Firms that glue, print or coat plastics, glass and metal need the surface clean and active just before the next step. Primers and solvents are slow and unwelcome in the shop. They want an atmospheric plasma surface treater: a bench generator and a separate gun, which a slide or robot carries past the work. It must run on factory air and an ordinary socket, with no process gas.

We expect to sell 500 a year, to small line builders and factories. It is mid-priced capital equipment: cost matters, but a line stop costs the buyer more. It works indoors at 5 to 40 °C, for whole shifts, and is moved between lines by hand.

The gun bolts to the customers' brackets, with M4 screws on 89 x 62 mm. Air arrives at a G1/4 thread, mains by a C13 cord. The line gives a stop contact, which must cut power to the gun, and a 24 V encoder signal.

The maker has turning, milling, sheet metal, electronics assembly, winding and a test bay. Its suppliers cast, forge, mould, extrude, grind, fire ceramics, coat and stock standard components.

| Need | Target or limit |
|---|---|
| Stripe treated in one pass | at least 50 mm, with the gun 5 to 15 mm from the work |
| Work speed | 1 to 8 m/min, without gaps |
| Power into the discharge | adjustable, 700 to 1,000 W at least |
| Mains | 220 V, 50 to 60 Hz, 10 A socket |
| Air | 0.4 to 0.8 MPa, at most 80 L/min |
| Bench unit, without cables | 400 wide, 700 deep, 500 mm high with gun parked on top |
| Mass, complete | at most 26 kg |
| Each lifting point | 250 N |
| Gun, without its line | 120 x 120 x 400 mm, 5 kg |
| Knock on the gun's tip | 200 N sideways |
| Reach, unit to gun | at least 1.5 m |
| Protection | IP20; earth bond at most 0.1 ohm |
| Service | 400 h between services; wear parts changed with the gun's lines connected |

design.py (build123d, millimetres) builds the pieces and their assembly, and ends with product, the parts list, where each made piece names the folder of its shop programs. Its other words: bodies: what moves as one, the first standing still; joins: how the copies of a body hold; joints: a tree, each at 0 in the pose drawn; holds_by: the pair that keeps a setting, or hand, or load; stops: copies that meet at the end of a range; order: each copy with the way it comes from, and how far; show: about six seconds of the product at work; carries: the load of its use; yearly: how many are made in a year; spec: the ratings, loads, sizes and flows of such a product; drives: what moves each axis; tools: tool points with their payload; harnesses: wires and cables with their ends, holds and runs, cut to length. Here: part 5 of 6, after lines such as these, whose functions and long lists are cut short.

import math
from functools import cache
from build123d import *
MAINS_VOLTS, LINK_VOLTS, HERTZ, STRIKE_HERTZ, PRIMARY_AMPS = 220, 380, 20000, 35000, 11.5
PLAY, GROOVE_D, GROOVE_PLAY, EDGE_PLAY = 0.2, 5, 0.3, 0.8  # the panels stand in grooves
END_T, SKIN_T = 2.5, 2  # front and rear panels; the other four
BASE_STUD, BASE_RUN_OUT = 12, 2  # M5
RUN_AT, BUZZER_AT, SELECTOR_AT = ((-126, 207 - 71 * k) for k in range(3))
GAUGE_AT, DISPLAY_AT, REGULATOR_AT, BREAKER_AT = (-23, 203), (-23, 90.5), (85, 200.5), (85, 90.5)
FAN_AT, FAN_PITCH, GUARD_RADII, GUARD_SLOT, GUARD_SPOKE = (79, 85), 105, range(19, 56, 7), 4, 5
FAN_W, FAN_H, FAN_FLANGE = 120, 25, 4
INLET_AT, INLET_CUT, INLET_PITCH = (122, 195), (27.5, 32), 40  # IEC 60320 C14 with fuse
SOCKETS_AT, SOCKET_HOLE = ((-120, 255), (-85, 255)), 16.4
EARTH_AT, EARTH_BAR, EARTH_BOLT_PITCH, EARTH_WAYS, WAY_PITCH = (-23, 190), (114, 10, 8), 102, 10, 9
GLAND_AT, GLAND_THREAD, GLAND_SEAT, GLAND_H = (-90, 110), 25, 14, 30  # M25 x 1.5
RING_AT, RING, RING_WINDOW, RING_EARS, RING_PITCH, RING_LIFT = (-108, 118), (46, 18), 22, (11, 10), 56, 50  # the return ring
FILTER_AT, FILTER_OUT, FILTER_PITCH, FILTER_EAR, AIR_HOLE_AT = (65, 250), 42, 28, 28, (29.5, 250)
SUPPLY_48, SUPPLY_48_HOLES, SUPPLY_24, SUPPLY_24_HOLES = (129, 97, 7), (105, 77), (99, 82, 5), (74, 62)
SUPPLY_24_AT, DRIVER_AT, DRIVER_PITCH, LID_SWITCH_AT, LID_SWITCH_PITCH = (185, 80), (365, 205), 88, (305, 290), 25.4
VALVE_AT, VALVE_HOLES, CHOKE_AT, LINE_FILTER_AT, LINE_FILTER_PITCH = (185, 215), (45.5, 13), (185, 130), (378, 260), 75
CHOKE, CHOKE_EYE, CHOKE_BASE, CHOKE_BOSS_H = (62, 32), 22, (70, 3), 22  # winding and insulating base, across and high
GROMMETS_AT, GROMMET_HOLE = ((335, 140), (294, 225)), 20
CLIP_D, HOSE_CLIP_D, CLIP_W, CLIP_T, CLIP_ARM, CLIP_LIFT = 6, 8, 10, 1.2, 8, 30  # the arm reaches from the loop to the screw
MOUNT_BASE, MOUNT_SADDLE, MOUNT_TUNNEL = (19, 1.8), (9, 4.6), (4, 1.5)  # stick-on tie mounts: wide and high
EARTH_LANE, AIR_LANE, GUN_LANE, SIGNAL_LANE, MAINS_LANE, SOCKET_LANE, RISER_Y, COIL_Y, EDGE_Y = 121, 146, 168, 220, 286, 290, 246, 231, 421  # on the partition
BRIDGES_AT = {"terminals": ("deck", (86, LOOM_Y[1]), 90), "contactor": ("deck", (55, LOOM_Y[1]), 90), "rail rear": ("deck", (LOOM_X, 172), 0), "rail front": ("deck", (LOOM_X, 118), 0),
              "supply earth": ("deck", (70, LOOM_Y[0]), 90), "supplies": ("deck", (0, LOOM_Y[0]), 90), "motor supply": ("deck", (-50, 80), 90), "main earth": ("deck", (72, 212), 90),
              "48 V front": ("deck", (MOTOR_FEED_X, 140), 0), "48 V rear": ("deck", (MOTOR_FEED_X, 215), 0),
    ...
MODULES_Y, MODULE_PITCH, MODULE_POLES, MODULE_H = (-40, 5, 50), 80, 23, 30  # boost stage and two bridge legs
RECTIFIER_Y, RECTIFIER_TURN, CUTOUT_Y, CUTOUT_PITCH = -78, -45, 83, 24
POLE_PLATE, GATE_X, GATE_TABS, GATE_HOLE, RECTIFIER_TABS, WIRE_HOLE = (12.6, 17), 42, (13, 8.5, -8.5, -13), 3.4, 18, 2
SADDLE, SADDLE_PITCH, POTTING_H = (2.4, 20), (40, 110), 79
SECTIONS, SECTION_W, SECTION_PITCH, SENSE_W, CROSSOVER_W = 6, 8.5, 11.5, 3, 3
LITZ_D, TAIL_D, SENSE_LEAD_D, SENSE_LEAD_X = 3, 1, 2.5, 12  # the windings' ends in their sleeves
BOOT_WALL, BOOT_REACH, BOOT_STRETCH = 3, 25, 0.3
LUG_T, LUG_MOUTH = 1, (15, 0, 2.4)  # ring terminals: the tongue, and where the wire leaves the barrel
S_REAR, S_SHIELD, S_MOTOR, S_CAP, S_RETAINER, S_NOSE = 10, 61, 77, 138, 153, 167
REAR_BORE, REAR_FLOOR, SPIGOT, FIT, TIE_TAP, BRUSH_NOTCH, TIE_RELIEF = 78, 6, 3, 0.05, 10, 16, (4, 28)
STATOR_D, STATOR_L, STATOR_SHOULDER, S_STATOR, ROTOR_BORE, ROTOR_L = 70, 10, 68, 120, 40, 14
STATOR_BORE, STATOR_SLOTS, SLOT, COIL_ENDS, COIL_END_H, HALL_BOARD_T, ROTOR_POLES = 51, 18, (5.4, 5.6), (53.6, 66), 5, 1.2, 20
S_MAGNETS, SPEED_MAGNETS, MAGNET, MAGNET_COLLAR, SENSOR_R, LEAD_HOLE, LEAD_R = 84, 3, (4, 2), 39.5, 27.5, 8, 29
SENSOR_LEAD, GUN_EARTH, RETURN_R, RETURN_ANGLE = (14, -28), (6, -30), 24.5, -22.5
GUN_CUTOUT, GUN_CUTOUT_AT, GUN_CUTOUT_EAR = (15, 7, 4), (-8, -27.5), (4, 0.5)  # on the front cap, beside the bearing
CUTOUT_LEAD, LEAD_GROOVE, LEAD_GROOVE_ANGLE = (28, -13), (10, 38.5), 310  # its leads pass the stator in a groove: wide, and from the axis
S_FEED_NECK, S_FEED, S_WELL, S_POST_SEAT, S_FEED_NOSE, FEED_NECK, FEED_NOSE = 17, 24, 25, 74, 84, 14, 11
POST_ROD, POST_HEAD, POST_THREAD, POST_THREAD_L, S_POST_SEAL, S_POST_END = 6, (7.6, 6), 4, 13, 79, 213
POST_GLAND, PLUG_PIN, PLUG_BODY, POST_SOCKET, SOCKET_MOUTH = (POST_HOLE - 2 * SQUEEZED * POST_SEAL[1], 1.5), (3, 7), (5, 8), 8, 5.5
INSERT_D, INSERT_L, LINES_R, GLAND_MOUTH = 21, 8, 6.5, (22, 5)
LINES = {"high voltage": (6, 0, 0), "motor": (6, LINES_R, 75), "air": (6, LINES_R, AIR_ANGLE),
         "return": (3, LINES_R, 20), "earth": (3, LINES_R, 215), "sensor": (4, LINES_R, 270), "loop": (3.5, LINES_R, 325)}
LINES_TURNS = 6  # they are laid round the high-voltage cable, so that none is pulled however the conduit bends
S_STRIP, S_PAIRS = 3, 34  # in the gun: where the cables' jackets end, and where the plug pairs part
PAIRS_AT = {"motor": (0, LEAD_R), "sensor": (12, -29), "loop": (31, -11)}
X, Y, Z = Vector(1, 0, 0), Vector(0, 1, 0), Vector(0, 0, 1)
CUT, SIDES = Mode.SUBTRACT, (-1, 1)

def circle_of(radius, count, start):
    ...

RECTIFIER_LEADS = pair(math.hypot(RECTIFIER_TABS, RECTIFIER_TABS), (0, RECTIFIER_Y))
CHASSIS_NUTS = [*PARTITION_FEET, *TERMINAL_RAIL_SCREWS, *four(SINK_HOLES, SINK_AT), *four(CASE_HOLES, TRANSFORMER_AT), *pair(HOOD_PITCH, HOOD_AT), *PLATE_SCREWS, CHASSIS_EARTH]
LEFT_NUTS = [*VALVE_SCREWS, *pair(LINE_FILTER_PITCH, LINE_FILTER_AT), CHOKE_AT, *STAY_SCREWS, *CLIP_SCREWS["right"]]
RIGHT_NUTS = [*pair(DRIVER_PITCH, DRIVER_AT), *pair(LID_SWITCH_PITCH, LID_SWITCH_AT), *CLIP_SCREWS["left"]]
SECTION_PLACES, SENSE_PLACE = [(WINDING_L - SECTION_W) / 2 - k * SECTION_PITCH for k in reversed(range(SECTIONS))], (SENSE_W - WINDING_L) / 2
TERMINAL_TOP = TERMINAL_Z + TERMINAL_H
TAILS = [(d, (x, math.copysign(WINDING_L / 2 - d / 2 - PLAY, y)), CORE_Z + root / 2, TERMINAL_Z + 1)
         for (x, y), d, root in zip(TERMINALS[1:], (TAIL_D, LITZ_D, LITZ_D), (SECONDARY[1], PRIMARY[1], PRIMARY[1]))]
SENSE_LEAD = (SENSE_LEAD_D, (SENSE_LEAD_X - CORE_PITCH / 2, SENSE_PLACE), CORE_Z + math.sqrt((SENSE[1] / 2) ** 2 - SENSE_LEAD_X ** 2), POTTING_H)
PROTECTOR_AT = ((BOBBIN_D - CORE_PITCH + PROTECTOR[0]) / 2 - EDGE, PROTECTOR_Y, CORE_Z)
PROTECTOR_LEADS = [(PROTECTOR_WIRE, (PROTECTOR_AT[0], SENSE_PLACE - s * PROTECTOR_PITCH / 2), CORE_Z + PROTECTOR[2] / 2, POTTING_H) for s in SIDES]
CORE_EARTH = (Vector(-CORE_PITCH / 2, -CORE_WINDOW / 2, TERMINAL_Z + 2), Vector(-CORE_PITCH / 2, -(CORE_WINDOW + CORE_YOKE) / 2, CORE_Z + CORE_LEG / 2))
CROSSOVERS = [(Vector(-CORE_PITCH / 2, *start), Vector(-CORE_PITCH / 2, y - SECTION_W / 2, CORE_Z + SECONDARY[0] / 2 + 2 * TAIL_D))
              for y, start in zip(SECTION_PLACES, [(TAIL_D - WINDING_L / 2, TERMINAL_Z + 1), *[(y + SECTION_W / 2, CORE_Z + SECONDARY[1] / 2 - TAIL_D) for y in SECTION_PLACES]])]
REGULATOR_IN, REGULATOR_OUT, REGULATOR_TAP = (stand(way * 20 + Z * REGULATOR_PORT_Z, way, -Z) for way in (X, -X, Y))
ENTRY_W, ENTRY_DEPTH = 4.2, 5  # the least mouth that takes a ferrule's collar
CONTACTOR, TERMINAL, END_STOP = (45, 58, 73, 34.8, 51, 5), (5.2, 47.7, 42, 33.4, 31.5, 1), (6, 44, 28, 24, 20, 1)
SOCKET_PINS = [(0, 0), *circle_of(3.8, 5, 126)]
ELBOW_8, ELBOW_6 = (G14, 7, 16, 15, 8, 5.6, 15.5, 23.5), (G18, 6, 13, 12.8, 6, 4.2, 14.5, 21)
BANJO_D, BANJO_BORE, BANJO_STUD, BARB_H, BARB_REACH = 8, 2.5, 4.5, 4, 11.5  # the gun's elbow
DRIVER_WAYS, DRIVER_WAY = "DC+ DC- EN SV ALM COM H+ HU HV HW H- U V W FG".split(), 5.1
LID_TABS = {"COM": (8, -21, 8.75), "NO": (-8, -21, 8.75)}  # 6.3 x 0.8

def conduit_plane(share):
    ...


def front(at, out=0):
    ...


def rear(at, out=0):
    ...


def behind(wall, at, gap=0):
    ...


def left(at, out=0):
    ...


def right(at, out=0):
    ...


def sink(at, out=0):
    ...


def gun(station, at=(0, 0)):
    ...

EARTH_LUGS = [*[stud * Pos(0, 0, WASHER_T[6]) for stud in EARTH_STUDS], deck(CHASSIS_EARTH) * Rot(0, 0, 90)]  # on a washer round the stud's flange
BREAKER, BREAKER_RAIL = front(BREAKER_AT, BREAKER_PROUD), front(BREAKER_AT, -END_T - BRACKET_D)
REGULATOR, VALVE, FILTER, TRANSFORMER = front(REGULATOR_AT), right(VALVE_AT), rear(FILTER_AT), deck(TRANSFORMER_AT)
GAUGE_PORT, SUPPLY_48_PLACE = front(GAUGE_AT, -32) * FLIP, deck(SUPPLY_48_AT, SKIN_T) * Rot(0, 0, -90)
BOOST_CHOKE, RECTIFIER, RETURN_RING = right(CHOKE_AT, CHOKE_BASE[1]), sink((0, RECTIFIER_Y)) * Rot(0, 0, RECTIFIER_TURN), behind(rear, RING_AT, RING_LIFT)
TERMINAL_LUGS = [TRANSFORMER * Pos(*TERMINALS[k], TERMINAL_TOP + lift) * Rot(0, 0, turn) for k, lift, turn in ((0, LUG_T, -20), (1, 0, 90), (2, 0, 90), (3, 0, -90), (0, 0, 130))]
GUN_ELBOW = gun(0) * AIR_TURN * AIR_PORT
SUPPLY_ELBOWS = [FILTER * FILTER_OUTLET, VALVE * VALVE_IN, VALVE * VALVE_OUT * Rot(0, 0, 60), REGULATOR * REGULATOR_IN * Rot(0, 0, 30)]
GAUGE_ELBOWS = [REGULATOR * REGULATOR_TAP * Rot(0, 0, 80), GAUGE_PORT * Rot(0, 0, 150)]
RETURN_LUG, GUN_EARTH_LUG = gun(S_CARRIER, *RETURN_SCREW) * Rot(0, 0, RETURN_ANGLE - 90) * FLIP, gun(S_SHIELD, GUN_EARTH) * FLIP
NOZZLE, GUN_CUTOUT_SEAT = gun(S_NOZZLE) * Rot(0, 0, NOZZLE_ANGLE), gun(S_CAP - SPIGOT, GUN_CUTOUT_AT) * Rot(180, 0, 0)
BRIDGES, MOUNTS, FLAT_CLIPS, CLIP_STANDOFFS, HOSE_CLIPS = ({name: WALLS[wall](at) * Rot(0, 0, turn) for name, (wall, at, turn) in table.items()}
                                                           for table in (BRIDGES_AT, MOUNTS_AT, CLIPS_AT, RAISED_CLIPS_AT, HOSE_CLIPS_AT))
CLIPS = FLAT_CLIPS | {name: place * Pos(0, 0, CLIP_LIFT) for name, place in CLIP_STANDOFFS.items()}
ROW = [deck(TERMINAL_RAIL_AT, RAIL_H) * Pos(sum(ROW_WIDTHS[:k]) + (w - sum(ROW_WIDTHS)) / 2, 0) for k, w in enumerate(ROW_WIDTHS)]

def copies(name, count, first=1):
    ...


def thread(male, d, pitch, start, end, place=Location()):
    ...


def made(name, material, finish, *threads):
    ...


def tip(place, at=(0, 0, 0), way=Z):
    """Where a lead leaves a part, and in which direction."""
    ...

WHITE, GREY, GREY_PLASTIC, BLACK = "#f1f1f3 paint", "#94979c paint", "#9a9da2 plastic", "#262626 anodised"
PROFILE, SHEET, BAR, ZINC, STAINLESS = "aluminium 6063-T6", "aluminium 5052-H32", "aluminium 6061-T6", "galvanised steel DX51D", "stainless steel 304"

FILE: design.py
STANDARD = {  # all the gun's screws are set with thread locker
    "ISO4762 M3x5": ["Motor supply screw", "Control supply screw"], "ISO4762 M3x10": ["Gland plate screw"], "ISO4762 M3x12": ["Sensor screw"], "ISO4762 M3x16": ["Shield screw"],
    "ISO4762 M3x20": ["Front cap screw"], "ISO4762 M3x25": ["Carrier screw", "Feed screw"], "ISO4762 M3x60": ["Rear cap screw"],
    "ISO4762 M4x10": ["Heatsink screw", "Return screw", "Gun earth screw", "Guard screw"], "ISO4762 M4x16": ["Cross rail screw"], "ISO4762 M4x20": ["Retainer screw"],
    "ISO4762 M5x12": ["Saddle screw"], "ISO4762 M5x16": ["Lid screw"], "ISO4762 M5x20": ["Foot screw", "Rectifier screw"], "ISO4762 M5x25": ["Earth bolt"],
    "ISO4762 M6x14": ["Module screw"],
    "ISO7045 M3x6": ["Control board screw", "Thermal switch screw", "Gun switch screw"], "ISO7045 M3x12": ["Inlet screw"],
    "ISO7045 M4x6": ["Breaker rail screw", "Terminal rail screw", "Line filter screw"],
    "ISO7045 M4x8": ["Chassis screw", "Partition screw", "Stay screw", "Clip screw", "Driver screw", "Power board screw", "Supply plate screw", "Earth screw", "Hood screw", "Ring screw"],
    "ISO7045 M4x10": ["Transformer screw", "Terminal screw"], "ISO7045 M4x12": ["Air filter screw"], "ISO7045 M4x14": ["Fan screw"],
    "ISO7045 M4x25": ["Lid switch screw"], "ISO7045 M4x30": ["Valve screw", "Choke screw"], "ISO7045 M5x12": ["Pole screw"],
    "ISO4032 M4": ["Earth nut", "Stack nut"], "ISO4032 M5": ["Earth bolt nut"],
    "ISO10511 M3": ["Inlet nut"], "ISO10511 M4": ["Fan nut", "Air filter nut"], "ISO7040 M5": ["Handle nut"],
    "CLINCH M3": ["Standoff nut"], "CLINCH M4": ["Chassis nut", "Partition nut", "Breaker rail nut"],
    "ISO7089 M3": ["Feed washer"], "ISO7089 M4": ["Mounting washer", "Transformer washer"], "ISO7089 M5": ["Pole washer"], "ISO7089 M6": ["Earth washer"],
}
BARREL_22, SECONDARY_COILS = thread(True, 22, 1, 0, -16), [*copies("Secondary coil", SECTIONS), "Sense coil-1"]
CLINCHED = {"Chassis-1": copies("Chassis nut", len(CHASSIS_NUTS)), "Breaker bracket-1": copies("Breaker rail nut", 2),
            "Partition-1": copies("Partition nut", len(LEFT_NUTS + RIGHT_NUTS)) + copies("Standoff nut", 4)}


# ======== Wiring
SHEETS = {"left": "Partition-1", "right": "Partition-1", "deck": "Chassis-1", "front": "Front panel-1", "rear": "Rear panel-1", "hood": "Air hood-1"}
CONTROL_HEADERS = "supply pressure run buzzer selector display remote encoder lid transformer heatsink gun contactor valve fan motor speed gates current voltage return".split()
POWER_HEADERS = "rectifier choke primary gates current inrush dump".split()
# The steps after which it is fitted: the chassis without and with its power board, the end panels on the bench, the gun with its rear open, and the cabinet with its sides open
BARE_CHASSIS, FULL_CHASSIS, LOOSE_FRONT, LOOSE_REAR = "Partition screw-1", "Pole screw-1", "Regulator nut-1", "Socket nut-1"
OPEN_GUN, OPEN_CABINET, CONDUIT_IN = "Gland plate screw-1", "@rear", "Conduit-1"
MAINS_WIRE, HOT_WIRE, SIGNAL_WIRE, LOOP_WIRE, FINE_WIRE, PHASE_WIRE = "1.5 mm2", "1.5 mm2 silicone", "AWG24", "AWG24 PTFE", "AWG26 PTFE", "AWG20 PTFE"
SCREENED_PAIR, SCREENED_QUAD = ("2x0.14 screened PTFE cable", SENSE_LEAD_D), ("4x0.14 screened PTFE cable", 3.2)
MAINS_AMPS, ARC_AMPS, PHASE_AMPS, LOOP_AMPS, SIGNAL_AMPS = 7, 1, 3, 0.13, 0.02


def harness(name, after, ends, holds, runs, wires=(), cables=()):
    return {"name": name, "after": after, "ends": ends, "holds": holds, "runs": runs, "wires": list(wires), "cables": list(cables)}


def wires(first, second, size, amps, *cores):
    """Each core is its net, its pins at both ends, and its colour."""
    return [[net, f"{first}.{a}", f"{second}.{b}", f"{size} {colour}", amps] for net, a, b, colour in map(str.split, cores)]


def cable(kind, d, first, second, amps, *cores):
    return {"kind": kind, "d": d, "from": first, "to": second, "cores": [[*core.split(maxsplit=3), amps] for core in cores]}


def earth(first, second, size=MAINS_WIRE):
    return ["PE", first, second, f"{size} green-yellow"]


def covered(cover, *via):
    return {"via": via, "cover": cover}


def dressed(*via):
    return {"via": via, "dressed": True}


# ---- Ends
def end(copy, by, place, at=(0, 0, 0), way=Z, **more):
    point, out = tip(place, at, way)
    return {"on": copy, "by": by, "at": point, "out": out, **more}


def poles(copy, by, place, way, pins, **more):
    """Single ends side by side."""
    middle = sum(map(Vector, pins.values()), Vector()) / len(pins)
    return end(copy, by, place, middle, way, pins={name: tip(place, at)[0] for name, at in pins.items()}, **more)


def on_control(*names, **more):
    refs = {name: f"J{CONTROL_HEADERS.index(name) + 1}" for name in names}
    return {name: {"board": "Control board-1", "ref": ref, "keyed": f"marker sleeve {ref}", **more} for name, ref in refs.items()}


def on_power(name, **more):
    return {"board": "Power board-1", "ref": f"J{POWER_HEADERS.index(name) + 1}", "after": FULL_CHASSIS, **more}


def on_terminal(k, side):
    """1 and 2 are live, 3 and 4 neutral, 5 and 6 earth; each clamp takes one wire."""
    return end(f"Rail terminal-{k}", "ferrule", ROW[k + 1], (0, side * (TERMINAL[1] / 2 - ENTRY_DEPTH), TERMINAL[4] / 2), Y * side)


def on_contactor(side, *names):
    """From the left: coil, break contact, and the three poles."""
    row = ("A1 21 5 3 1", "A2 22 6 4 2")[side > 0].split()
    pins = {name: ((row.index(name) - 2) * CONTACTOR[0] / CONTACTOR[5], side * (CONTACTOR[1] / 2 - ENTRY_DEPTH), CONTACTOR[4] / 2) for name in names}
    return poles("Contactor-1", "ferrule", ROW[1], Y * side, pins)


def on_breaker(side):
    return poles("Breaker-1", "ferrule", BREAKER, Y * side, {name: (9 * s, side * (42.5 - ENTRY_DEPTH), -46) for name, s in zip("LN", SIDES)})


def on_supply(copy, place, size, **ways):
    """Its ways are counted from the middle one."""
    return poles(copy, "ring M3.5", place, X, {name: (size[0] / 2 - 9.5, 9.5 * k, 17) for name, k in ways.items()}, row=tip(place)[1])


def on_driver(*names, **more):
    pins = {name: ((DRIVER_WAYS.index(name) - len(DRIVER_WAYS) // 2) * -DRIVER_WAY, 36, 14) for name in names}
    return poles("Motor driver-1", "ferrule", left(DRIVER_AT), Y, pins, **more)


def on_filter(k, side):
    return poles(f"Line filter terminals-{k}", "spade 6.3", right(LINE_FILTER_AT), X * side, {name: (39 * side, 14 * s, 20) for name, s in zip("LN", SIDES)}, row=X)


def on_button(copy, at, **tabs):
    """Its four tabs are counted round from the right one."""
    return poles(copy, "solder", front(at), -Z, {name: (*circle_of(5.5, 4, 0)[k], -37) for name, k in tabs.items()})


def on_socket(k, *pins):
    """Pin 6 is the middle one."""
    return poles(f"Signal socket-{k}", "solder", rear(SOCKETS_AT[k - 1], -END_T), -Z, {str(n): (*SOCKET_PINS[n % 6], -12) for n in pins})


def on_bar(side, *ways, **more):
    """The earth bar's ways, from the left; the leads come from above or from below."""
    pins = {str(k): ((k - (EARTH_WAYS + 1) / 2) * WAY_PITCH, side * EARTH_BAR[1] / 2, EARTH_BAR[2] / 2) for k in ways}
    return poles("Earth bar-1", "ferrule", behind(rear, EARTH_AT), Y * side, pins, **more)


def on_lug(copy, lug, place, **more):
    return end(copy, "ring M4", place, LUG_MOUTH, X, drawn=lug, **more)


def on_stud(k, **more):
    return on_lug(f"Earth stud-{k}", f"Earth lug-{k}", EARTH_LUGS[k - 1], **more)


def on_post(post, lug, **more):
    return on_lug(f"Terminal post-{post}", f"Terminal lug-{lug}", TERMINAL_LUGS[lug - 1], after=f"Terminal lug-{lug}", **more)


def in_elbow(copy, place, size):
    *_, bore, height, _ = size
    return end(copy, "fitting", place, (bore, 0, height), X)


def gun_pair(line, by, way, mate):
    """One half of a plug pair in the gun's rear housing; its contacts are pushed into it after threading."""
    at, out = tip(gun(S_PAIRS, PAIRS_AT[line]), way=Z * way)
    return {"by": by, "at": at, "out": out, "row": out.cross(at - gun(S_PAIRS).position).normalized() * way, "mates": mate, "fitted_in_place": True, "after": OPEN_GUN}


def strip(at, along):
    return {"by": "strip", "at": at, "along": along}


# ---- Holds
def tie(name, d, **more):
    """Round a bundle of this size, on a bridge or a mount."""
    if name in BRIDGES:
        copy, (at, along) = SHEETS[BRIDGES_AT[name][0]], tip(BRIDGES[name], (0, 0, d / 2 + PLAY), Y)
    else:
        copy, (at, along) = f"Tie mount-{list(MOUNTS).index(name) + 1}", tip(MOUNTS[name], (0, 0, MOUNT_SADDLE[1] + d / 2 + PLAY), Y)
    return {name: {"tie": copy, "at": at, "along": along, **more}}


def clips(*names, **more):
    piece, places, d = ("Cable clip", CLIPS, CLIP_D) if names[0] in CLIPS else ("Hose clip", HOSE_CLIPS, HOSE_CLIP_D)
    loops = {name: tip(places[name], (-d / 2 - CLIP_ARM, 0, d / 2 + CLIP_T), Y) for name in names}
    return {name: {"by": f"{piece}-{list(places).index(name) + 1}", "at": at, "along": along, **more} for name, (at, along) in loops.items()}


def dab(copy, at):
    """Of silicone, where the wires run along y."""
    return {"by": "glue", "on": copy, "at": at, "along": Y}


def breakout(at, along):
    return {"at": at, "along": along}


def in_gun(station, x, y):
    return gun(station, (x, y)).position


def in_resin(at):
    return {"by": "Potting-1", "at": tip(TRANSFORMER, (*at, POTTING_H - 2))[0], "along": Z, "after": "Potting-1"}


def in_ring(line, angle):
    """Against the wall of the return ring's window."""
    at, = circle_of((RING_WINDOW - LINES[line][0]) / 2 - 2 * PLAY, 1, angle)
    return {"ring": dab("Return ring-1", tip(RETURN_RING, (*at, RING[1] / 2))[0]) | {"after": CONDUIT_IN}}


def in_conduit(line, share, beyond=0):
    _, radius, angle = LINES[line]
    return conduit_plane(share).from_local_coords((*circle_of(radius, 1, 360 * LINES_TURNS * share - angle)[0], beyond))


def gun_strip(line):
    return strip(in_conduit(line, 0, -GLAND_SEAT - S_STRIP), -Y)


def glands(line):
    """The inserts of both glands grip each line."""
    return {f"{line} gland": {"by": "Gland insert-2", "at": in_conduit(line, 1, INSERT_L / 2), "along": Y, "after": CONDUIT_IN},
            f"{line} gun gland": {"by": "Gland insert-1", "at": in_conduit(line, 0, -INSERT_L / 2), "along": Y, "after": OPEN_GUN}}


def through_conduit(line):
    way = [in_conduit(line, k / 96) for k in range(96, -1, -1)]
    length = INSERT_L + sum((b - a).length for a, b in zip(way, way[1:]))
    return {"via": [f"{line} gland", math.ceil(length), *way[1:-1], f"{line} gun gland"], "in": "Conduit-1"}


def potted(name, after, first, second, start, finish, size, amps, net):
    """A winding's own wire, in its sleeve, to a post or to the next section."""
    way = (Vector(finish) - start).normalized()
    ends = {key: end(copy, "lead" if "coil" in copy else "solder", TRANSFORMER, at, out) for key, copy, at, out in (("from", first, start, way), ("to", second, finish, -way))}
    free = (Vector(finish) - start).length - sum(one["by"] == "solder" for one in ends.values())
    return harness(name, after, ends, {}, [["from", round(free, 1), "to"]], wires("from", "to", size, amps, f"{net} 1 1 brown"))


def hose(name, after, d, first, second, holds, *runs):
    return harness(name, after, {"in": first, "out": second}, holds, runs, cables=[{"kind": f"blue PU hose {d}x{5 if d > 6 else 4}", "d": d, "from": "in", "to": "out"}])


# ---- 220 V 7 A: inlet with a T10 A fuse, line filter, breaker, terminals; from there the control supply, and through the contactor the rectifier and the motor supply
MAINS = [
    harness("Inlet leads", OPEN_CABINET,
            {"inlet": poles("Mains inlet-1", "spade 4.8", rear(INLET_AT), -Z, {"L": (-7, 3, -30), "N": (7, 3, -30), "PE": (0, 7, -30)}, row=Z),
             "filter": on_filter(1, 1), "bar": on_bar(1, 10)},
            {"fork": breakout((98, 434, 208), -X)},
            [["inlet", 37, "fork"], covered("sleeve", "fork", 121, (68, 446, 238), (40, 455, 263), "filter"), ["fork", 111, (52, 456, 213), (22, 484, 213), "bar"]],
            [*wires("inlet", "filter", MAINS_WIRE, MAINS_AMPS, "L_IN L L brown", "N_IN N N blue"), earth("inlet.PE", "bar.10")]),
    harness("Breaker feed", OPEN_CABINET, {"filter": on_filter(2, -1), "breaker": on_breaker(1)}, clips("mains rear", "mains top", "mains front"),
            [covered("sleeve", "filter", 62, "mains rear", 95, "mains top", 109, (7, 141, 254), "mains front", 144, (28, 112, 162), (70, 64, 160), "breaker")],
            wires("filter", "breaker", MAINS_WIRE, MAINS_AMPS, "L_FILTERED L L brown", "N_FILTERED N N blue")),
    # They turn under the breaker, and so pass well above the chassis's lip
    harness("Breaker leads", OPEN_CABINET, {"breaker": on_breaker(-1), "live": on_terminal(1, -1), "neutral": on_terminal(3, -1)}, {"fork": breakout((110, 85, 50), Y)},
            [["breaker", 87, (98, 44, 28), (111, 50, 45), "fork"], ["fork", 36.7, "live"], ["fork", 36.6, "neutral"]],
            [*wires("breaker", "live", MAINS_WIRE, MAINS_AMPS, "L L 1 brown"), *wires("breaker", "neutral", MAINS_WIRE, MAINS_AMPS, "N N 1 blue")]),
    harness("Live link", BARE_CHASSIS, {"live": on_terminal(2, -1), "pole": on_contactor(-1, "1")}, {}, [["live", 47, (104, 98, 57), "pole"]],
            wires("live", "pole", MAINS_WIRE, MAINS_AMPS, "L 1 1 brown")),
    harness("Neutral link", BARE_CHASSIS, {"neutral": on_terminal(4, -1), "pole": on_contactor(-1, "3")}, {}, [["neutral", 72, (104, 91, 60), "pole"]],
            wires("neutral", "pole", MAINS_WIRE, MAINS_AMPS, "N 1 3 blue")),
    # The contactor's poles 2 and 4 take their two wires in twin ferrules
    harness("Supply loom", BARE_CHASSIS,
            {"live": on_terminal(2, 1), "neutral": on_terminal(4, 1), "earth 24": on_terminal(5, 1), "earth 48": on_terminal(5, -1), "switched": on_contactor(1, "2", "4"),
             "bridge L": end("Rectifier terminals-1", "flag 6.3", RECTIFIER, (-RECTIFIER_TABS / 2, RECTIFIER_TABS / 2, 18), X),
             "bridge N": end("Rectifier terminals-1", "flag 6.3", RECTIFIER, (RECTIFIER_TABS / 2, -RECTIFIER_TABS / 2, 18), X),
             "supply 24": on_supply("Control supply-1", left(SUPPLY_24_AT), SUPPLY_24, L=-2, N=-1, PE=0),
             "supply 48": on_supply("Motor supply-1", SUPPLY_48_PLACE, SUPPLY_48, L=3, N=2, PE=1)},
            tie("terminals", 8) | tie("contactor", 10) | tie("rail rear", 10) | tie("rail front", 10) | tie("supply earth", 3) | tie("supplies", 11) | tie("motor supply", 8),
            [["live", 53, (107, 194, 38), "terminals"], ["neutral", 61, (115, 195, 39), "terminals"], ["earth 24", 67, (120, 196, 39), "terminals"],
             ["switched", 63, (82, 196, 48), "contactor"], ["switched", 83, (94, 203, 80), (95, 225, 102), "bridge N"],
             dressed("switched", 127, (101, 201, 84), (113, 228, 104), (109, 255, 105), "bridge L"),
             covered("spiral", "terminals", 31.1, "contactor", 44, "rail rear", 54, "rail front", 43, "supplies", 51, "motor supply"),
             ["earth 48", 79, (118, 97, 40), "supply earth", 71, "supplies"], ["supplies", 74, (-19, 98, 50), "supply 24"], ["motor supply", 47, (-75, 82, 39), "supply 48"]],
            [*wires("live", "supply 24", MAINS_WIRE, 0.5, "L 1 L brown"), *wires("neutral", "supply 24", MAINS_WIRE, 0.5, "N 1 N blue"),
             *wires("switched", "supply 48", MAINS_WIRE, 1, "L_SWITCHED 2 L brown", "N_SWITCHED 4 N blue"),
             *wires("switched", "bridge L", HOT_WIRE, 6, "L_SWITCHED 2 1 brown"), *wires("switched", "bridge N", HOT_WIRE, 6, "N_SWITCHED 4 1 blue"),
             earth("earth 24.1", "supply 24.PE"), earth("earth 48.1", "supply 48.PE")]),
    # The contactor's third pole feeds the inrush relay with 15 V from the link; its break contact empties the link through 2.2 kohm: under 60 V in 4 s
    harness("Contact loom", BARE_CHASSIS,
            {"rear contacts": on_contactor(1, "22", "6"), "front contacts": on_contactor(-1, "21", "5"), "inrush": on_power("inrush", keyed="red housing"),
             "dump": on_power("dump", keyed="coding key at pole 1"), "terminal": on_terminal(6, 1), "bar": on_bar(-1, 9, after=OPEN_CABINET)},
            tie("contacts", 3.9) | tie("main earth", 3) | tie("riser low", 6.2) | tie("riser high", 5) | tie("earth front", 3) | tie("earth rear", 3),
            [["front contacts", 133, (60, 98, 52), (20, 122, 50), "contacts", 87, (10, 228, 54), "riser low"], ["rear contacts", 123, (50, 208, 50), (14, 234, 55), "riser low"],
             ["riser low", 48, "riser high", 88, (22, 240, 151), (50, 229, 150), "inrush"], ["riser high", 96, (10, 268, 156), (24, 300, 160), "dump"],
             ["terminal", 91, (120, 203, 38), "main earth", 106, (24, 220, 38), "riser low", 62, "earth front", 105, "earth rear", 134, (8, 468, 133), "bar"]],
            [*wires("front contacts", "inrush", "AWG22 PTFE", 0.04, "+15V 5 1 orange"), *wires("rear contacts", "inrush", "AWG22 PTFE", 0.04, "CLOSED 6 2 violet"),
             *wires("front contacts", "dump", "0.75 mm2 600 V", 0.2, "GND 21 2 black"), *wires("rear contacts", "dump", "0.75 mm2 600 V", 0.2, "DUMP 22 1 red"),
             earth("terminal.1", "bar.9")]),
]

# ---- 380 V: rectifier, boost choke and first module; the other two modules drive the primary with 7 A, or 11.5 A into the arc of least drop, through a 16 A plug
POWER_STAGE = [
    *[harness(f"Rectifier {name} link", FULL_CHASSIS,
              {"tab": end("Rectifier terminals-1", "solder", sink(at, 22)), "pad": end("Power board-1", "solder", sink(at, MODULE_H), way=-Z)},
              {}, [["tab", 6, "pad"]], wires("tab", "pad", "1.5 mm2 PTFE", 6, core))
      for name, at, core in zip(("plus", "minus"), RECTIFIER_LEADS, ("RECT+ 1 1 red", "RECT- 1 1 black"))],
    harness("Choke leads", FULL_CHASSIS,
            {"choke": end("Boost choke-1", "lead", BOOST_CHOKE * Rot(0, 0, 40), (CHOKE[0] / 2, 0, CHOKE[1] / 2), X), "board": on_power("choke", keyed="coding key at pole 2")}, {},
            [covered("twisted", "choke", 90, (28, 252, 167), "board")], wires("choke", "board", HOT_WIRE, 6, "CHOKE 1 1 black", "BOOST 2 2 black")),
    harness("Primary leads", FULL_CHASSIS, {"board": on_power("primary", keyed="marker sleeve J3", amps=16), "start": on_post(3, 3), "finish": on_post(4, 4)},
            {"fork": breakout(left(GROMMETS_AT[0], 12).position, -X)},
            [covered("twisted", "board", 103, (37, 362, 162), (34, 340, 147), right(GROMMETS_AT[0], 8).position, "fork"), ["fork", 50, "start"], ["fork", 50, "finish"]],
            [*wires("board", "start", "2.5 mm2 silicone", PRIMARY_AMPS, "PRIMARY 1 1 white"), *wires("board", "finish", "2.5 mm2 silicone", PRIMARY_AMPS, "B.SENSED 2 1 white")]),
]

# ---- Potted with the windings
SECONDARY_CHAIN = ["Terminal post-1", *copies("Secondary coil", SECTIONS)]
WINDING_ENDS = [("Secondary end", SECONDARY_CHAIN[-1], "AWG24 PTFE", ARC_AMPS, "HV"), ("Primary start", "Primary coil-1", "2.5 mm2 PTFE", PRIMARY_AMPS, "PRIMARY"),
                ("Primary end", "Primary coil-1", "2.5 mm2 PTFE", PRIMARY_AMPS, "B.SENSED")]
WINDINGS = [
    *[potted(name, post, coil, post, (*at, start), (*at, finish), *wire)
      for (name, coil, *wire), post, (_, at, start, finish) in zip(WINDING_ENDS, copies("Terminal post", 3, 2), TAILS)],
    *[potted(f"Section {k + 1} start", "Terminal post-1", *SECONDARY_CHAIN[k:k + 2], *way, "AWG24 PTFE", ARC_AMPS, f"SECTION_{k}" if k else "RETURN")
      for k, way in enumerate(CROSSOVERS)],
    potted("Core earth", "Ferrite core-2", "Terminal post-1", "Ferrite core-1", *CORE_EARTH, "AWG24 PTFE", 0, "RETURN"),
    harness("Sense lead", "Winding protector-1", {"coil": end("Sense coil-1", "lead", TRANSFORMER, (*SENSE_LEAD[1], SENSE_LEAD[2])), **on_control("voltage", after=BARE_CHASSIS)},
            {"resin": in_resin(SENSE_LEAD[1])}, [["coil", 20.4, "resin", 145, (-90, 274, 146), (-55, 238, 168), "voltage"]],
            cables=[cable(*SCREENED_PAIR, "coil", "voltage", SIGNAL_AMPS, "IN_VOLTAGE 1 1 white", "GND 2 2 black")]),
    harness("Protector leads", "Winding protector-1",
            {**{f"lead {k}": end("Winding protector-1", "lead", TRANSFORMER, (*at, start)) for k, (_, at, start, _) in enumerate(PROTECTOR_LEADS, 1)},
             **on_control("transformer", after=BARE_CHASSIS)},
            {**{f"resin {k}": in_resin(at) for k, (_, at, *_) in enumerate(PROTECTOR_LEADS, 1)},
             "fork": breakout(tip(TRANSFORMER, (PROTECTOR_AT[0], SENSE_PLACE, TERMINAL_TOP))[0], Z)},
            [*[[f"lead {k}", 33, f"resin {k}", 16.1, "fork"] for k in (1, 2)], covered("twisted", "fork", 115, (-74, 282, 150), (-45, 248, 171), "transformer")],
            [*wires("lead 1", "transformer", LOOP_WIRE, LOOP_AMPS, "LOOP3 1 1 white"), *wires("lead 2", "transformer", LOOP_WIRE, LOOP_AMPS, "LOOP2 1 2 white")]),
]

# ---- Earth: each panel takes its lead on the bench, and each lead but the front panel's has a way of its own in the bar
EARTHS = [
    harness("Rear earth", "Earth bolt nut-3", {"panel": on_stud(3), "bar": on_bar(-1, 1)}, {}, [["panel", 59, (-82, 490, 158), "bar"]], [earth("panel.1", "bar.1")]),
    harness("Front earth", "Earth nut-2", {"panel": on_stud(2), "terminal": on_terminal(6, -1) | {"after": OPEN_CABINET}}, {},
            [dressed("panel", 146, (139, 22, 92), (141, 62, 56), "terminal")], [earth("panel.1", "terminal.1")]),
    harness("Floor and chassis earths", "Earth screw-1",
            {"floor": on_stud(1, after="Earth nut-1"), "chassis": on_lug("Earth screw-1", "Earth lug-7", EARTH_LUGS[6]), "bar": on_bar(-1, 4, 5, after=OPEN_CABINET)},
            tie("floor low", 6, after=OPEN_CABINET) | tie("floor high", 6, after=OPEN_CABINET),
            [["floor", 76, (-34, 463, 33), "floor low"], ["chassis", 61, (-16, 485, 44), "floor low"], ["floor low", 65, "floor high", 40.3, "bar"]],
            [earth("floor.1", "bar.4"), earth("chassis.1", "bar.5")]),
    harness("Transformer earth", BARE_CHASSIS, {"post": on_post(1, 1), "bar": on_bar(-1, 8, after=OPEN_CABINET)}, tie("post front", 3) | tie("post rear", 3),
            [["post", 118, (-55, 277, 123), (-15, 281, 122), "post front", 101, "post rear", 119, (-2, 468, 133), "bar"]], [earth("post.1", "bar.8", HOT_WIRE)]),
    harness("Left earth", "Earth nut-4", {"panel": on_stud(4), "bar": on_bar(1, 2, after="@left side")}, tie("left earth", 3, after="@left side"),
            [["panel", 134, (-147, 452, 246), "left earth", 58, "bar"]], [earth("panel.1", "bar.2")]),
    # The lid's lead hangs in a loop, which lets the lid lift 200 mm
    harness("Right and lid earths", "Earth nut-5", {"panel": on_stud(5), "lid": on_stud(6), "bar": on_bar(1, 6, 7, after="@right side")},
            tie("right earths", 6, after="@right side") | tie("lid earth", 6, after="@right side"),
            [["bar", 82, (8, 487, 224), "right earths", 50, "lid earth", 129, (148, 452, 246), "panel"],
             ["lid earth", 308, (133, 455, 228), (135, 345, 245), (110, 308, 280), "lid"]],
            [earth("panel.1", "bar.7"), earth("lid.1", "bar.6")]),
]

# ---- 24 V 2.2 A and 48 V 2.3 A. Run button, remote socket, lid switch and the thermal switches of transformer, heatsink and gun lie in series with the contactor's coil
# A signal cable's screen goes to a ground pin of its plug on the control board, and is cut back at the other end
FAN_PAIR = tip(MOUNTS["fan lead"], (0, 26, MOUNT_SADDLE[1] + 2.5))[0]
FAN_CORES = ("+24V 1 1 red", "OUT_FAN 2 2 black")
CONTROLS = [
    harness("24 V leads", BARE_CHASSIS, {"output": on_supply("Control supply-1", left(SUPPLY_24_AT), SUPPLY_24, minus=1, plus=2), **on_control("supply")}, {},
            [covered("twisted", "output", 111, (-26, 118, 112), (-40, 138, 158), "supply")], wires("output", "supply", "AWG22", 1, "VIN plus 1 red", "GND minus 2 black")),
    harness("48 V leads", BARE_CHASSIS, {"output": on_supply("Motor supply-1", SUPPLY_48_PLACE, SUPPLY_48, minus=-1, plus=-2), "driver": on_driver("DC+", "DC-")},
            tie("48 V front", 4.7) | tie("48 V rear", 4.7) | tie("48 V low", 4.7) | tie("48 V high", 4.7),
            [covered("twisted", "output", 130, (-102, 84, 54), (-62, 90, 55), (-43, 115, 38), "48 V front", 75, "48 V rear", 103, (-22, 242, 48), "48 V low",
                     134, (-14, 282, 136), (-13, 309, 168), "48 V high", 78, (-5, 312, 246), (-10, 322, 259), "driver")],
            wires("output", "driver", "0.75 mm2", 2.3, "+48V plus DC+ red", "0V_48 minus DC- black")),
    harness("Driver leads", BARE_CHASSIS, {**on_control("motor"), "driver": on_driver("EN", "SV", "ALM", "COM")}, {},
            [covered("twisted", "motor", 131, (-37, 258, 259), (-27, 328, 265), "driver")],
            wires("motor", "driver", SIGNAL_WIRE, SIGNAL_AMPS, "OUT_MOTOR 1 EN yellow", "MOTOR_SPEED 2 SV white", "MOTOR_ALARM 3 ALM orange", "GND 4 COM black")),
    harness("Lid switch leads", BARE_CHASSIS, {**on_control("lid"), "switch": poles("Lid switch-1", "flag 6.3", left(LID_SWITCH_AT), Z, LID_TABS)}, {},
            [covered("sleeve", "lid", 108, (-32, 230, 263), (-31, 292, 266), "switch")], wires("lid", "switch", SIGNAL_WIRE, LOOP_AMPS, "LOOP2 1 NO white", "LOOP1 2 COM white")),

    # Its plugs pass the upper grommet one by one
    harness("Control loom", BARE_CHASSIS,
            {**on_control("valve", "fan", "contactor", "heatsink", "gates", "current"), "coil": end("Valve coil-1", "screw", VALVE, (78, 31.5, 11), X),
             "A1": on_contactor(-1, "A1"), "A2": on_contactor(1, "A2"), "drives": on_power("gates"), "burden": on_power("current", keyed="marker sleeve J5"),
             "cut-out": poles("Thermal switch-1", "flag 6.3", sink((0, CUTOUT_Y)), Y, {"1": (-6, 0, 18), "2": (6, 0, 18)}),
             "fan plug": {"by": "JST SM 2", "at": FAN_PAIR, "out": -X, "row": Z, "mates": "Fan leads.plug", "after": OPEN_CABINET}},
            {"left": breakout(left(GROMMETS_AT[1], 12).position, X), "right": breakout(right(GROMMETS_AT[1], 8).position, X)}
            | tie("signals front", 5.7) | tie("signals rear", 5.7) | tie("hood", 3.2) | tie("sink switch", 2.6)
            | tie("coil high", 4.7) | tie("coil low", 4.7) | tie("coil front", 2.4),
            [["valve", 68, (-41, 279, 237), "left"], ["fan", 55, (-34, 279, 230), "left"], ["contactor", 66, (-40, 278, 225), "left"], ["heatsink", 54, (-33, 279, 219), "left"],
             ["gates", 69, (-39, 279, 212), "left"], ["current", 83, (-44, 279, 205), "left"],
             ["left", 22, "right", 85, (29, 316, 222), "signals front", 54, "signals rear"], ["right", 137, (40, 292, 222), (52, 312, 234), (32, 312, 245), "coil"],
             ["right", 118, (25, 280, 208), (22, 246, 184), "coil high", 56, "coil low", 67, (9, 216, 71), "coil front", 123, (22, 116, 70), (50, 97, 63), "A1"],
             ["coil low", 94, (35, 215, 65), "A2"],
             ["signals rear", 132, (22, 450, 185), (48, 455, 146), "hood", 86, (110, 450, 148), (132, 438, 151), "drives"],
             ["signals rear", 107, (16, 442, 190), "burden"], ["signals rear", 93, (10, 466, 194), "fan plug"],
             covered("sleeve", "signals rear", 81, (5, 435, 200), "sink switch", 125, (14, 430, 111), (45, 433, 106), (75, 431, 105), "cut-out")],
            [*wires("contactor", "A1", "AWG22 600 V", LOOP_AMPS, "LOOP5 1 A1 white"), *wires("contactor", "A2", "AWG22 600 V", LOOP_AMPS, "OUT_CONTACTOR 2 A2 grey"),
             *wires("fan", "fan plug", SIGNAL_WIRE, 0.17, *FAN_CORES), *wires("heatsink", "cut-out", LOOP_WIRE, LOOP_AMPS, "LOOP3 1 1 white", "LOOP4 2 2 white")],
            [cable("2x0.25 cable", 4.2, "valve", "coil", 0.13, "+24V 1 1 brown", "OUT_VALVE 2 2 white"),
             cable(*SCREENED_QUAD, "gates", "drives", SIGNAL_AMPS, "LEG_A>SELV.A 1 1 white", "LEG_B>SELV.B 2 2 yellow", "GATES_ON>SELV.ENABLE 3 3 red", "GND>SELV.0V 4 4 black"),
             cable(*SCREENED_PAIR, "current", "burden", SIGNAL_AMPS, "IN_CURRENT>SELV.I 1 1 white", "GND>SELV.I0 2 2 black")]),
    harness("Fan leads", LOOSE_REAR,
            {"fan": end("Fan frame-1", "lead", behind(rear, FAN_AT), (0, FAN_W / 2, 8), Y, row=X, pitch=3),
             "plug": {"by": "JST SM 2", "at": FAN_PAIR, "out": X, "row": Z, "mates": "Control loom.fan plug", "after": OPEN_CABINET}},
            tie("fan lead", 2.8),
            [["fan", 37, (79, 487, 167), "fan lead", 14, "plug"]], wires("fan", "plug", SIGNAL_WIRE, 0.17, *FAN_CORES)),
    # Soldered and sleeved at the controls; a link on the run switch feeds its lamp
    harness("Front loom", LOOSE_FRONT,
            {**on_control("pressure", "run", "buzzer", "selector", after=OPEN_CABINET),
             "button": on_button("Run switch-1", RUN_AT, C=0, NO=1, cathode=3), "lamp": on_button("Run switch-1", RUN_AT, anode=2),
             "sounder": on_button("Buzzer-1", BUZZER_AT, plus=0, minus=2), "knob": on_button("Selector switch-1", SELECTOR_AT, C=0, NO=2),
             "gauge": end("Pressure switch-1", "lead", front(GAUGE_AT), (-11, 11, -22), -Z)},
            tie("front low", 2.8) | tie("front high", 3.4) | {"fork": breakout((-72, 60, 219), X + Y / 4)} | tie("tab", 7, after=OPEN_CABINET),
            [["knob", 89, (-110, 53, 69), (-93, 27, 79), "front low", 70, "front high"], ["sounder", 88, (-110, 53, 140), (-93, 27, 150), "front high"],
             ["front high", 79, (-90, 30, 209), "fork"], ["lamp", 14, "button"], ["button", 61, (-108, 55, 213), "fork"],
             covered("spiral", "fork", 85, (-28, 68, 219), "tab"), ["gauge", 84, (-31, 50, 222), (-11, 72, 225), "tab"],
             ["tab", 97, (-18, 115, 226), (-35, 126, 235), "pressure"], ["tab", 63, (-16, 116, 223), (-33, 127, 228), "run"],
             ["tab", 61, (-16, 116, 219), (-33, 127, 219), "buzzer"], ["tab", 63, (-16, 116, 215), (-33, 127, 211), "selector"]],
            [*wires("run", "button", SIGNAL_WIRE, 0.15, "+24V 1 C red", "IN_RUN 2 NO white", "OUT_RUN_LAMP 3 cathode grey"),
             *wires("button", "lamp", SIGNAL_WIRE, SIGNAL_AMPS, "+24V C anode red"),
             *wires("buzzer", "sounder", SIGNAL_WIRE, 0.04, "+24V 1 plus red", "OUT_BUZZER 2 minus orange"),
             *wires("selector", "knob", SIGNAL_WIRE, SIGNAL_AMPS, "+24V 1 C red", "IN_MODE 2 NO yellow")],
            [cable("3x0.14 cable", 3.5, "pressure", "gauge", 0.04, "+24V 1 1 brown", "IN_PRESSURE 2 2 black", "GND 3 3 blue")]),
    harness("Display cable", LOOSE_FRONT,
            {"terminals": poles("Display-1", "ferrule", front(DISPLAY_AT), Y, {str(k + 1): (8 * k - 24, 29, -66) for k in range(4)}), **on_control("display", after=OPEN_CABINET)}, {},
            [["terminals", 126, (-44, 88, 168), (-48, 122, 190), "display"]],
            cables=[cable(*SCREENED_QUAD, "display", "terminals", 0.13, "+24V 1 1 red", "GND 2 2 black", "RS485_A 3 3 white", "RS485_B 4 4 yellow")]),
    # The encoder leaves pins 1 and 2 free, so that its plug can't close the stop loop in the other socket
    harness("Socket loom", LOOSE_REAR,
            {"remote socket": on_socket(1, 1, 2, 3, 4, 5, 6), "encoder socket": on_socket(2, 3, 4, 5, 6), **on_control("remote", "encoder", after=OPEN_CABINET)},
            {"fork": breakout((-62, 434, 268), Y - X - Z / 3)} | clips("sockets rear", "sockets front", after=OPEN_CABINET),
            [["remote socket", 80, "fork"], ["encoder socket", 57, "fork"], covered("braid", "fork", 59, "sockets rear", 135, "sockets front"),
             ["sockets front", 91, (-43, 196, 270), "remote"], ["sockets front", 70, (-42, 212, 269), "encoder"]],
            wires("remote socket", "remote", SIGNAL_WIRE, LOOP_AMPS,
                  "LOOP1 1 1 white", "IN_RUN 2 2 white", "OUT_ALARM 3 3 orange", "IN_START 4 4 yellow", "START_RETURN 5 5 grey", "GND 6 6 black"),
            [cable(*SCREENED_QUAD, "encoder socket", "encoder", 0.05, "+24V 3 1 red", "IN_A 4 2 white", "IN_B 5 3 yellow", "GND 6 4 black")]),
]

# ---- The gun's lines are connected in the gun first, and get their lugs and housings for the cabinet once they are through conduit and glands
# 2.1 kV rms: secondary, red cable, plug, conductor post, electrode, arc; back by nozzle, barrel, spindle, brushes, tube carrier and return lead
# The carrier is also bonded to the earthed body, as the nozzle's face can be touched; the return ring keeps the arc's current off that way
# Unlit, the bridge's third harmonic rings the transformer's stray inductance and the cable's capacitance up to the 15 kV that strike the arc
PHASES, HALLS = {"U": "yellow", "V": "green", "W": "blue"}, {"H+": "red", "HU": "orange", "HV": "grey", "HW": "white", "H-": "black"}
MOTOR_CORES = [(net, str(pin), colour, *((PHASE_WIRE, PHASE_AMPS) if net in PHASES else (FINE_WIRE, SIGNAL_AMPS))) for pin, (net, colour) in enumerate((PHASES | HALLS).items(), 1)]
SENSOR_CORES, LOOP_CORES = ("+24V 1 1 red", "IN_SPEED 2 2 white", "GND 3 3 black"), ("LOOP4 1 1 white", "LOOP5 2 2 brown")
IN_GROOVE, = circle_of(LEAD_GROOVE[1] - 1.2, 1, LEAD_GROOVE_ANGLE)
GUN_LINES = [
    # Silicone holds the leads in the end shield's holes, and keeps the brushes' dust from the motor
    harness("Motor leads", "Shield screw-1",
            {"motor": end("Hall carrier-1", "lead", gun(S_STATOR - STATOR_L - COIL_END_H - HALL_BOARD_T, (0, LEAD_R)), way=-Z),
             "plug": gun_pair("motor", "Micro-Fit 2x4", 1, "Motor cable.plug")},
            {"shield": dab("End shield-1", in_gun(S_SHIELD, 0, LEAD_R))},
            [covered("white sleeve", "motor", 42.8, "shield"), ["shield", 19, "plug"]],
            [[net, f"motor.{pin}", f"plug.{pin}", f"{size} {colour}", amps] for net, pin, colour, size, amps in MOTOR_CORES]),
    harness("Sensor leads", "Sensor screw-1",
            {"sensor": end("Speed sensor-1", "lead", gun(S_MAGNETS + 1, (6, -SENSOR_R)), way=X),
             "plug": gun_pair("sensor", "Micro-Fit 2x2", 1, "Gun signals.sensor plug")},
            {"shield": dab("End shield-1", in_gun(S_SHIELD, *SENSOR_LEAD))},
            [["sensor", 28, in_gun(S_MOTOR, *SENSOR_LEAD), "shield", 19.2, "plug"]], wires("sensor", "plug", FINE_WIRE, SIGNAL_AMPS, *SENSOR_CORES)),
    harness("Gun cut-out leads", "Front cap screw-1",
            {"switch": end("Gun thermal switch-1", "lead", GUN_CUTOUT_SEAT, (GUN_CUTOUT_EAR[0] + GUN_CUTOUT[0], 0, GUN_CUTOUT[2] / 2), X, row=Z, pitch=3),
             "plug": gun_pair("loop", "Micro-Fit 1x2", 1, "Gun signals.loop plug")},
            {"groove": dab("Motor housing-1", in_gun(100, *IN_GROOVE)), "shield": dab("End shield-1", in_gun(S_SHIELD, *CUTOUT_LEAD)) | {"after": "Shield screw-1"}},
            [["switch", 40, in_gun(S_STATOR + 2, *IN_GROOVE), "groove", 46, in_gun(S_MOTOR + SPIGOT, *CUTOUT_LEAD), "shield", 19.4, "plug"]],
            wires("switch", "plug", FINE_WIRE, LOOP_AMPS, *LOOP_CORES)),
    harness("High-voltage cable", "Cable plug-1",
            {"post": on_post(2, 2, fitted_in_place=True), "plug": end("Conductor post-1", "bullet", gun(S_POST_SEAT - POST_HEAD[1] - PLUG_BODY[1]), way=-Z, drawn="Cable plug-1")},
            glands("high voltage"), [["post", 122, tip(TERMINAL_LUGS[1], (BOOT_REACH, 0, LUG_MOUTH[2]))[0], tip(RETURN_RING, (0, 0, RING[1] / 2))[0], "high voltage gland"],
                                     through_conduit("high voltage"), ["high voltage gun gland", 70, "plug"]],
            cables=[cable("1x0.75 red silicone cable, 30 kV", LINES["high voltage"][0], "post", "plug", ARC_AMPS, "HV 1 1 red")]),
    harness("Return lead", "Return screw-1",
            {"post": on_post(1, 5, fitted_in_place=True), "carrier": on_lug("Return screw-1", "Return lug-1", RETURN_LUG)}, glands("return") | in_ring("return", 180),
            [["post", 134, (-139, 350, 122), "ring", 75, "return gland"], through_conduit("return"),
             dressed("return gun gland", 68, in_gun(4, 6.5, 2.5), in_gun(16, 18, 9), in_gun(31, 30, 14), "carrier")],
            wires("post", "carrier", HOT_WIRE, ARC_AMPS, "RETURN 1 1 black")),
    harness("Gun earth", "Gun earth screw-1", {"bar": on_bar(-1, 3, after=CONDUIT_IN), "shield": on_lug("Gun earth screw-1", "Gun earth lug-1", GUN_EARTH_LUG)},
            glands("earth") | {"pillar": {"tie": "Gland pillar-3", "at": in_gun(38, -18.5, -24.5), "along": Y, "after": OPEN_GUN}},
            [["bar", 131, (-50, 480, 130), (-70, 468, 108), (-84, 485, 106), "earth gland"], through_conduit("earth"),
             ["earth gun gland", 58, in_gun(7, -6.5, -5), "pillar", 28, "shield"]],
            [earth("bar.3", "shield.1", HOT_WIRE)]),
    harness("Motor cable", OPEN_GUN,
            {"driver": on_driver(*HALLS, *PHASES, "FG", after=CONDUIT_IN), "near": strip(left((EDGE_Y, 240), 3.2).position, Z), "far": gun_strip("motor"),
             "plug": gun_pair("motor", "Micro-Fit 2x4", -1, "Motor leads.plug")},
            tie("motor", 6, after=CONDUIT_IN) | glands("motor"),
            [["driver", 72, (-10, 401, 268), "near"], ["near", 42, "motor", 170, (-22, 434, 152), (-76, 466, 120), (-91, 490, 116), "motor gland"], through_conduit("motor"),
             ["motor gun gland", 13, "far"], ["far", 34, in_gun(14, 1, 18), "plug"]],
            [*[wire for net, pin, colour, size, amps in MOTOR_CORES
               for wire in ([net, f"driver.{net}", f"near.{pin}", f"{size} {colour}", amps], [net, f"far.{pin}", f"plug.{pin}", f"{size} {colour}", amps])],
             ["SCREEN", "driver.FG", "near.screen", f"{PHASE_WIRE} black"]],
            [{"kind": "8x0.14 screened robot cable", "d": LINES["motor"][0], "from": "near", "to": "far",
              "cores": [[net, pin, pin, f"{colour} 0.5 mm2" if net in PHASES else colour, amps] for net, pin, colour, _, amps in MOTOR_CORES]}]),
    harness("Gun signals", OPEN_GUN,
            {**on_control("speed", "gun", after=CONDUIT_IN, fitted_in_place=True), **on_control("return", after=CONDUIT_IN),
             "ring": end("Return ring-1", "lead", RETURN_RING * Rot(0, 0, 45), (RING[0] / 2, 0, RING[1] / 2), X, after=CONDUIT_IN),
             "sensor end": gun_strip("sensor"), "loop end": gun_strip("loop"),
             "sensor plug": gun_pair("sensor", "Micro-Fit 2x2", -1, "Sensor leads.plug"), "loop plug": gun_pair("loop", "Micro-Fit 1x2", -1, "Gun cut-out leads.plug")},
            tie("gun front", 7.5, after=CONDUIT_IN) | tie("gun rear", 7.5, after=CONDUIT_IN) | glands("sensor") | glands("loop"),
            [["speed", 117, (-47, 240, 162), (-28, 266, 161), "gun front"], ["gun", 126, (-44, 222, 158), (-30, 262, 154), "gun front"], ["return", 97, (-34, 266, 170), "gun front"],
             ["gun front", 112, "gun rear", 111, (-32, 434, 172), "ring"],
             ["gun rear", 175, (-20, 452, 135), (-64, 460, 101), (-89, 484, 103), "sensor gland"], ["gun rear", 186, (-18, 447, 130), (-66, 454, 97), (-94, 482, 105), "loop gland"],
             through_conduit("sensor"), ["sensor gun gland", 13, "sensor end"], ["sensor end", 37, in_gun(14, 6, -18), "sensor plug"],
             through_conduit("loop"), ["loop gun gland", 13, "loop end"], ["loop end", 38, in_gun(14, 18, -7), "loop plug"]],
            [*wires("sensor end", "sensor plug", FINE_WIRE, SIGNAL_AMPS, *SENSOR_CORES), *wires("loop end", "loop plug", FINE_WIRE, LOOP_AMPS, *LOOP_CORES)],
            [cable("3x0.14 screened robot cable", LINES["sensor"][0], "speed", "sensor end", SIGNAL_AMPS, *SENSOR_CORES),
             cable("2x0.14 robot cable", LINES["loop"][0], "gun", "loop end", LOOP_AMPS, *LOOP_CORES),
             cable(*SCREENED_PAIR, "return", "ring", SIGNAL_AMPS, "IN_RETURN 1 1 white", "GND 2 2 black")]),
]

# ---- Air: filter to valve to regulator in 8 mm tube; regulator to pressure switch and to gun in 6 mm
HOSES = [
    hose("Filter hose", "@air filter", 8, in_elbow("Supply elbow-1", SUPPLY_ELBOWS[0], ELBOW_8), end("Bulkhead union-1", "fitting", rear(AIR_HOLE_AT, -9)), {}, ["in", 45.4, "out"]),
    hose("Valve hose", OPEN_CABINET, 8, end("Bulkhead union-1", "fitting", rear(AIR_HOLE_AT, -11), way=-Z), in_elbow("Supply elbow-2", SUPPLY_ELBOWS[1], ELBOW_8),
         tie("air inlet", 8) | clips("air supply"), ["in", 139, (29, 462, 249), (20, 421, 214), "air inlet", 90.2, "air supply", 105, "out"]),
    hose("Regulator hose", OPEN_CABINET, 8, *[in_elbow(f"Supply elbow-{k}", SUPPLY_ELBOWS[k - 1], ELBOW_8) for k in (3, 4)], {}, ["in", 187, "out"]),
    hose("Gauge hose", LOOSE_FRONT, 6, *[in_elbow(f"Gauge elbow-{k}", GAUGE_ELBOWS[k - 1], ELBOW_6) for k in (1, 2)], {}, ["in", 106, "out"]),
    hose("Gun hose", "Gun elbow-1", 6, end("Outlet fitting-1", "fitting", REGULATOR * REGULATOR_OUT, (0, 0, 2.5), after=CONDUIT_IN),
         end("Gun elbow-1", "fitting", GUN_ELBOW, (BANJO_D / 2, 0, BARB_H), X), clips("air front", "air middle", "air rear", after=CONDUIT_IN) | glands("air"),
         ["in", 148, (42, 39, 200), (2, 72, 180), "air front", 134, "air middle", 132, "air rear", 150, (-40, 443, 130), (-83, 486, 113), "air gland"],
         through_conduit("air"), ["air gun gland", 42.4, "out"]),
]
HARNESSES = MAINS + POWER_STAGE + WINDINGS + EARTHS + CONTROLS + GUN_LINES + HOSES

product = {
    "name": "Atmospheric plasma surface treater with rotary gun",
    "yearly": 500,
    "pieces": {
        **made("Post", PROFILE, GREY), **made("Cross rail", PROFILE, WHITE), **made("Bottom rail", PROFILE, WHITE), **made("Top rail", PROFILE, WHITE),
        **made("Corner cap", "ABS", "#f1f1f3 plastic"), **made("Screw cover", "ABS", GREY_PLASTIC), **made("Foot", "ABS", GREY_PLASTIC),
        **made("Front panel", SHEET, WHITE), **made("Rear panel", SHEET, WHITE), **made("Side panel", SHEET, WHITE), **made("Cover panel", SHEET, WHITE),
        **made("Handle bow", STAINLESS, "chrome"), **made("Handle base", STAINLESS, "chrome", thread(True, 5, 0.8, -BASE_RUN_OUT, -BASE_STUD)),
        **made("Breaker bezel", "ABS V0", "black plastic"), **made("Breaker bracket", ZINC, "zinc steel"),
        **made("Chassis", SHEET, "aluminium"), **made("Partition", SHEET, "aluminium"), **made("Partition stay", ZINC, "zinc steel"),
        **made("Supply plate", SHEET, "aluminium"), **made("Air hood", SHEET, "aluminium"), **made("Heatsink", PROFILE, "aluminium"),
        **made("Power board", "FR4", "green"), **made("Control board", "FR4", "green"),
        **made("Transformer case", "PBT-GF30 V0", "black plastic"), **made("Potting", "cast epoxy", "#5a2a1a plastic"),
        **made("Primary bobbin", "G10 laminate", "#b8c48a plastic"), **made("Secondary bobbin", "G10 laminate", "#b8c48a plastic"),
        **made("Primary coil", "copper winding", "copper"), **made("Secondary coil", "copper winding", "copper"), **made("Sense coil", "copper winding", "copper"),
        **made("Terminal post", "brass C360", "brass"),
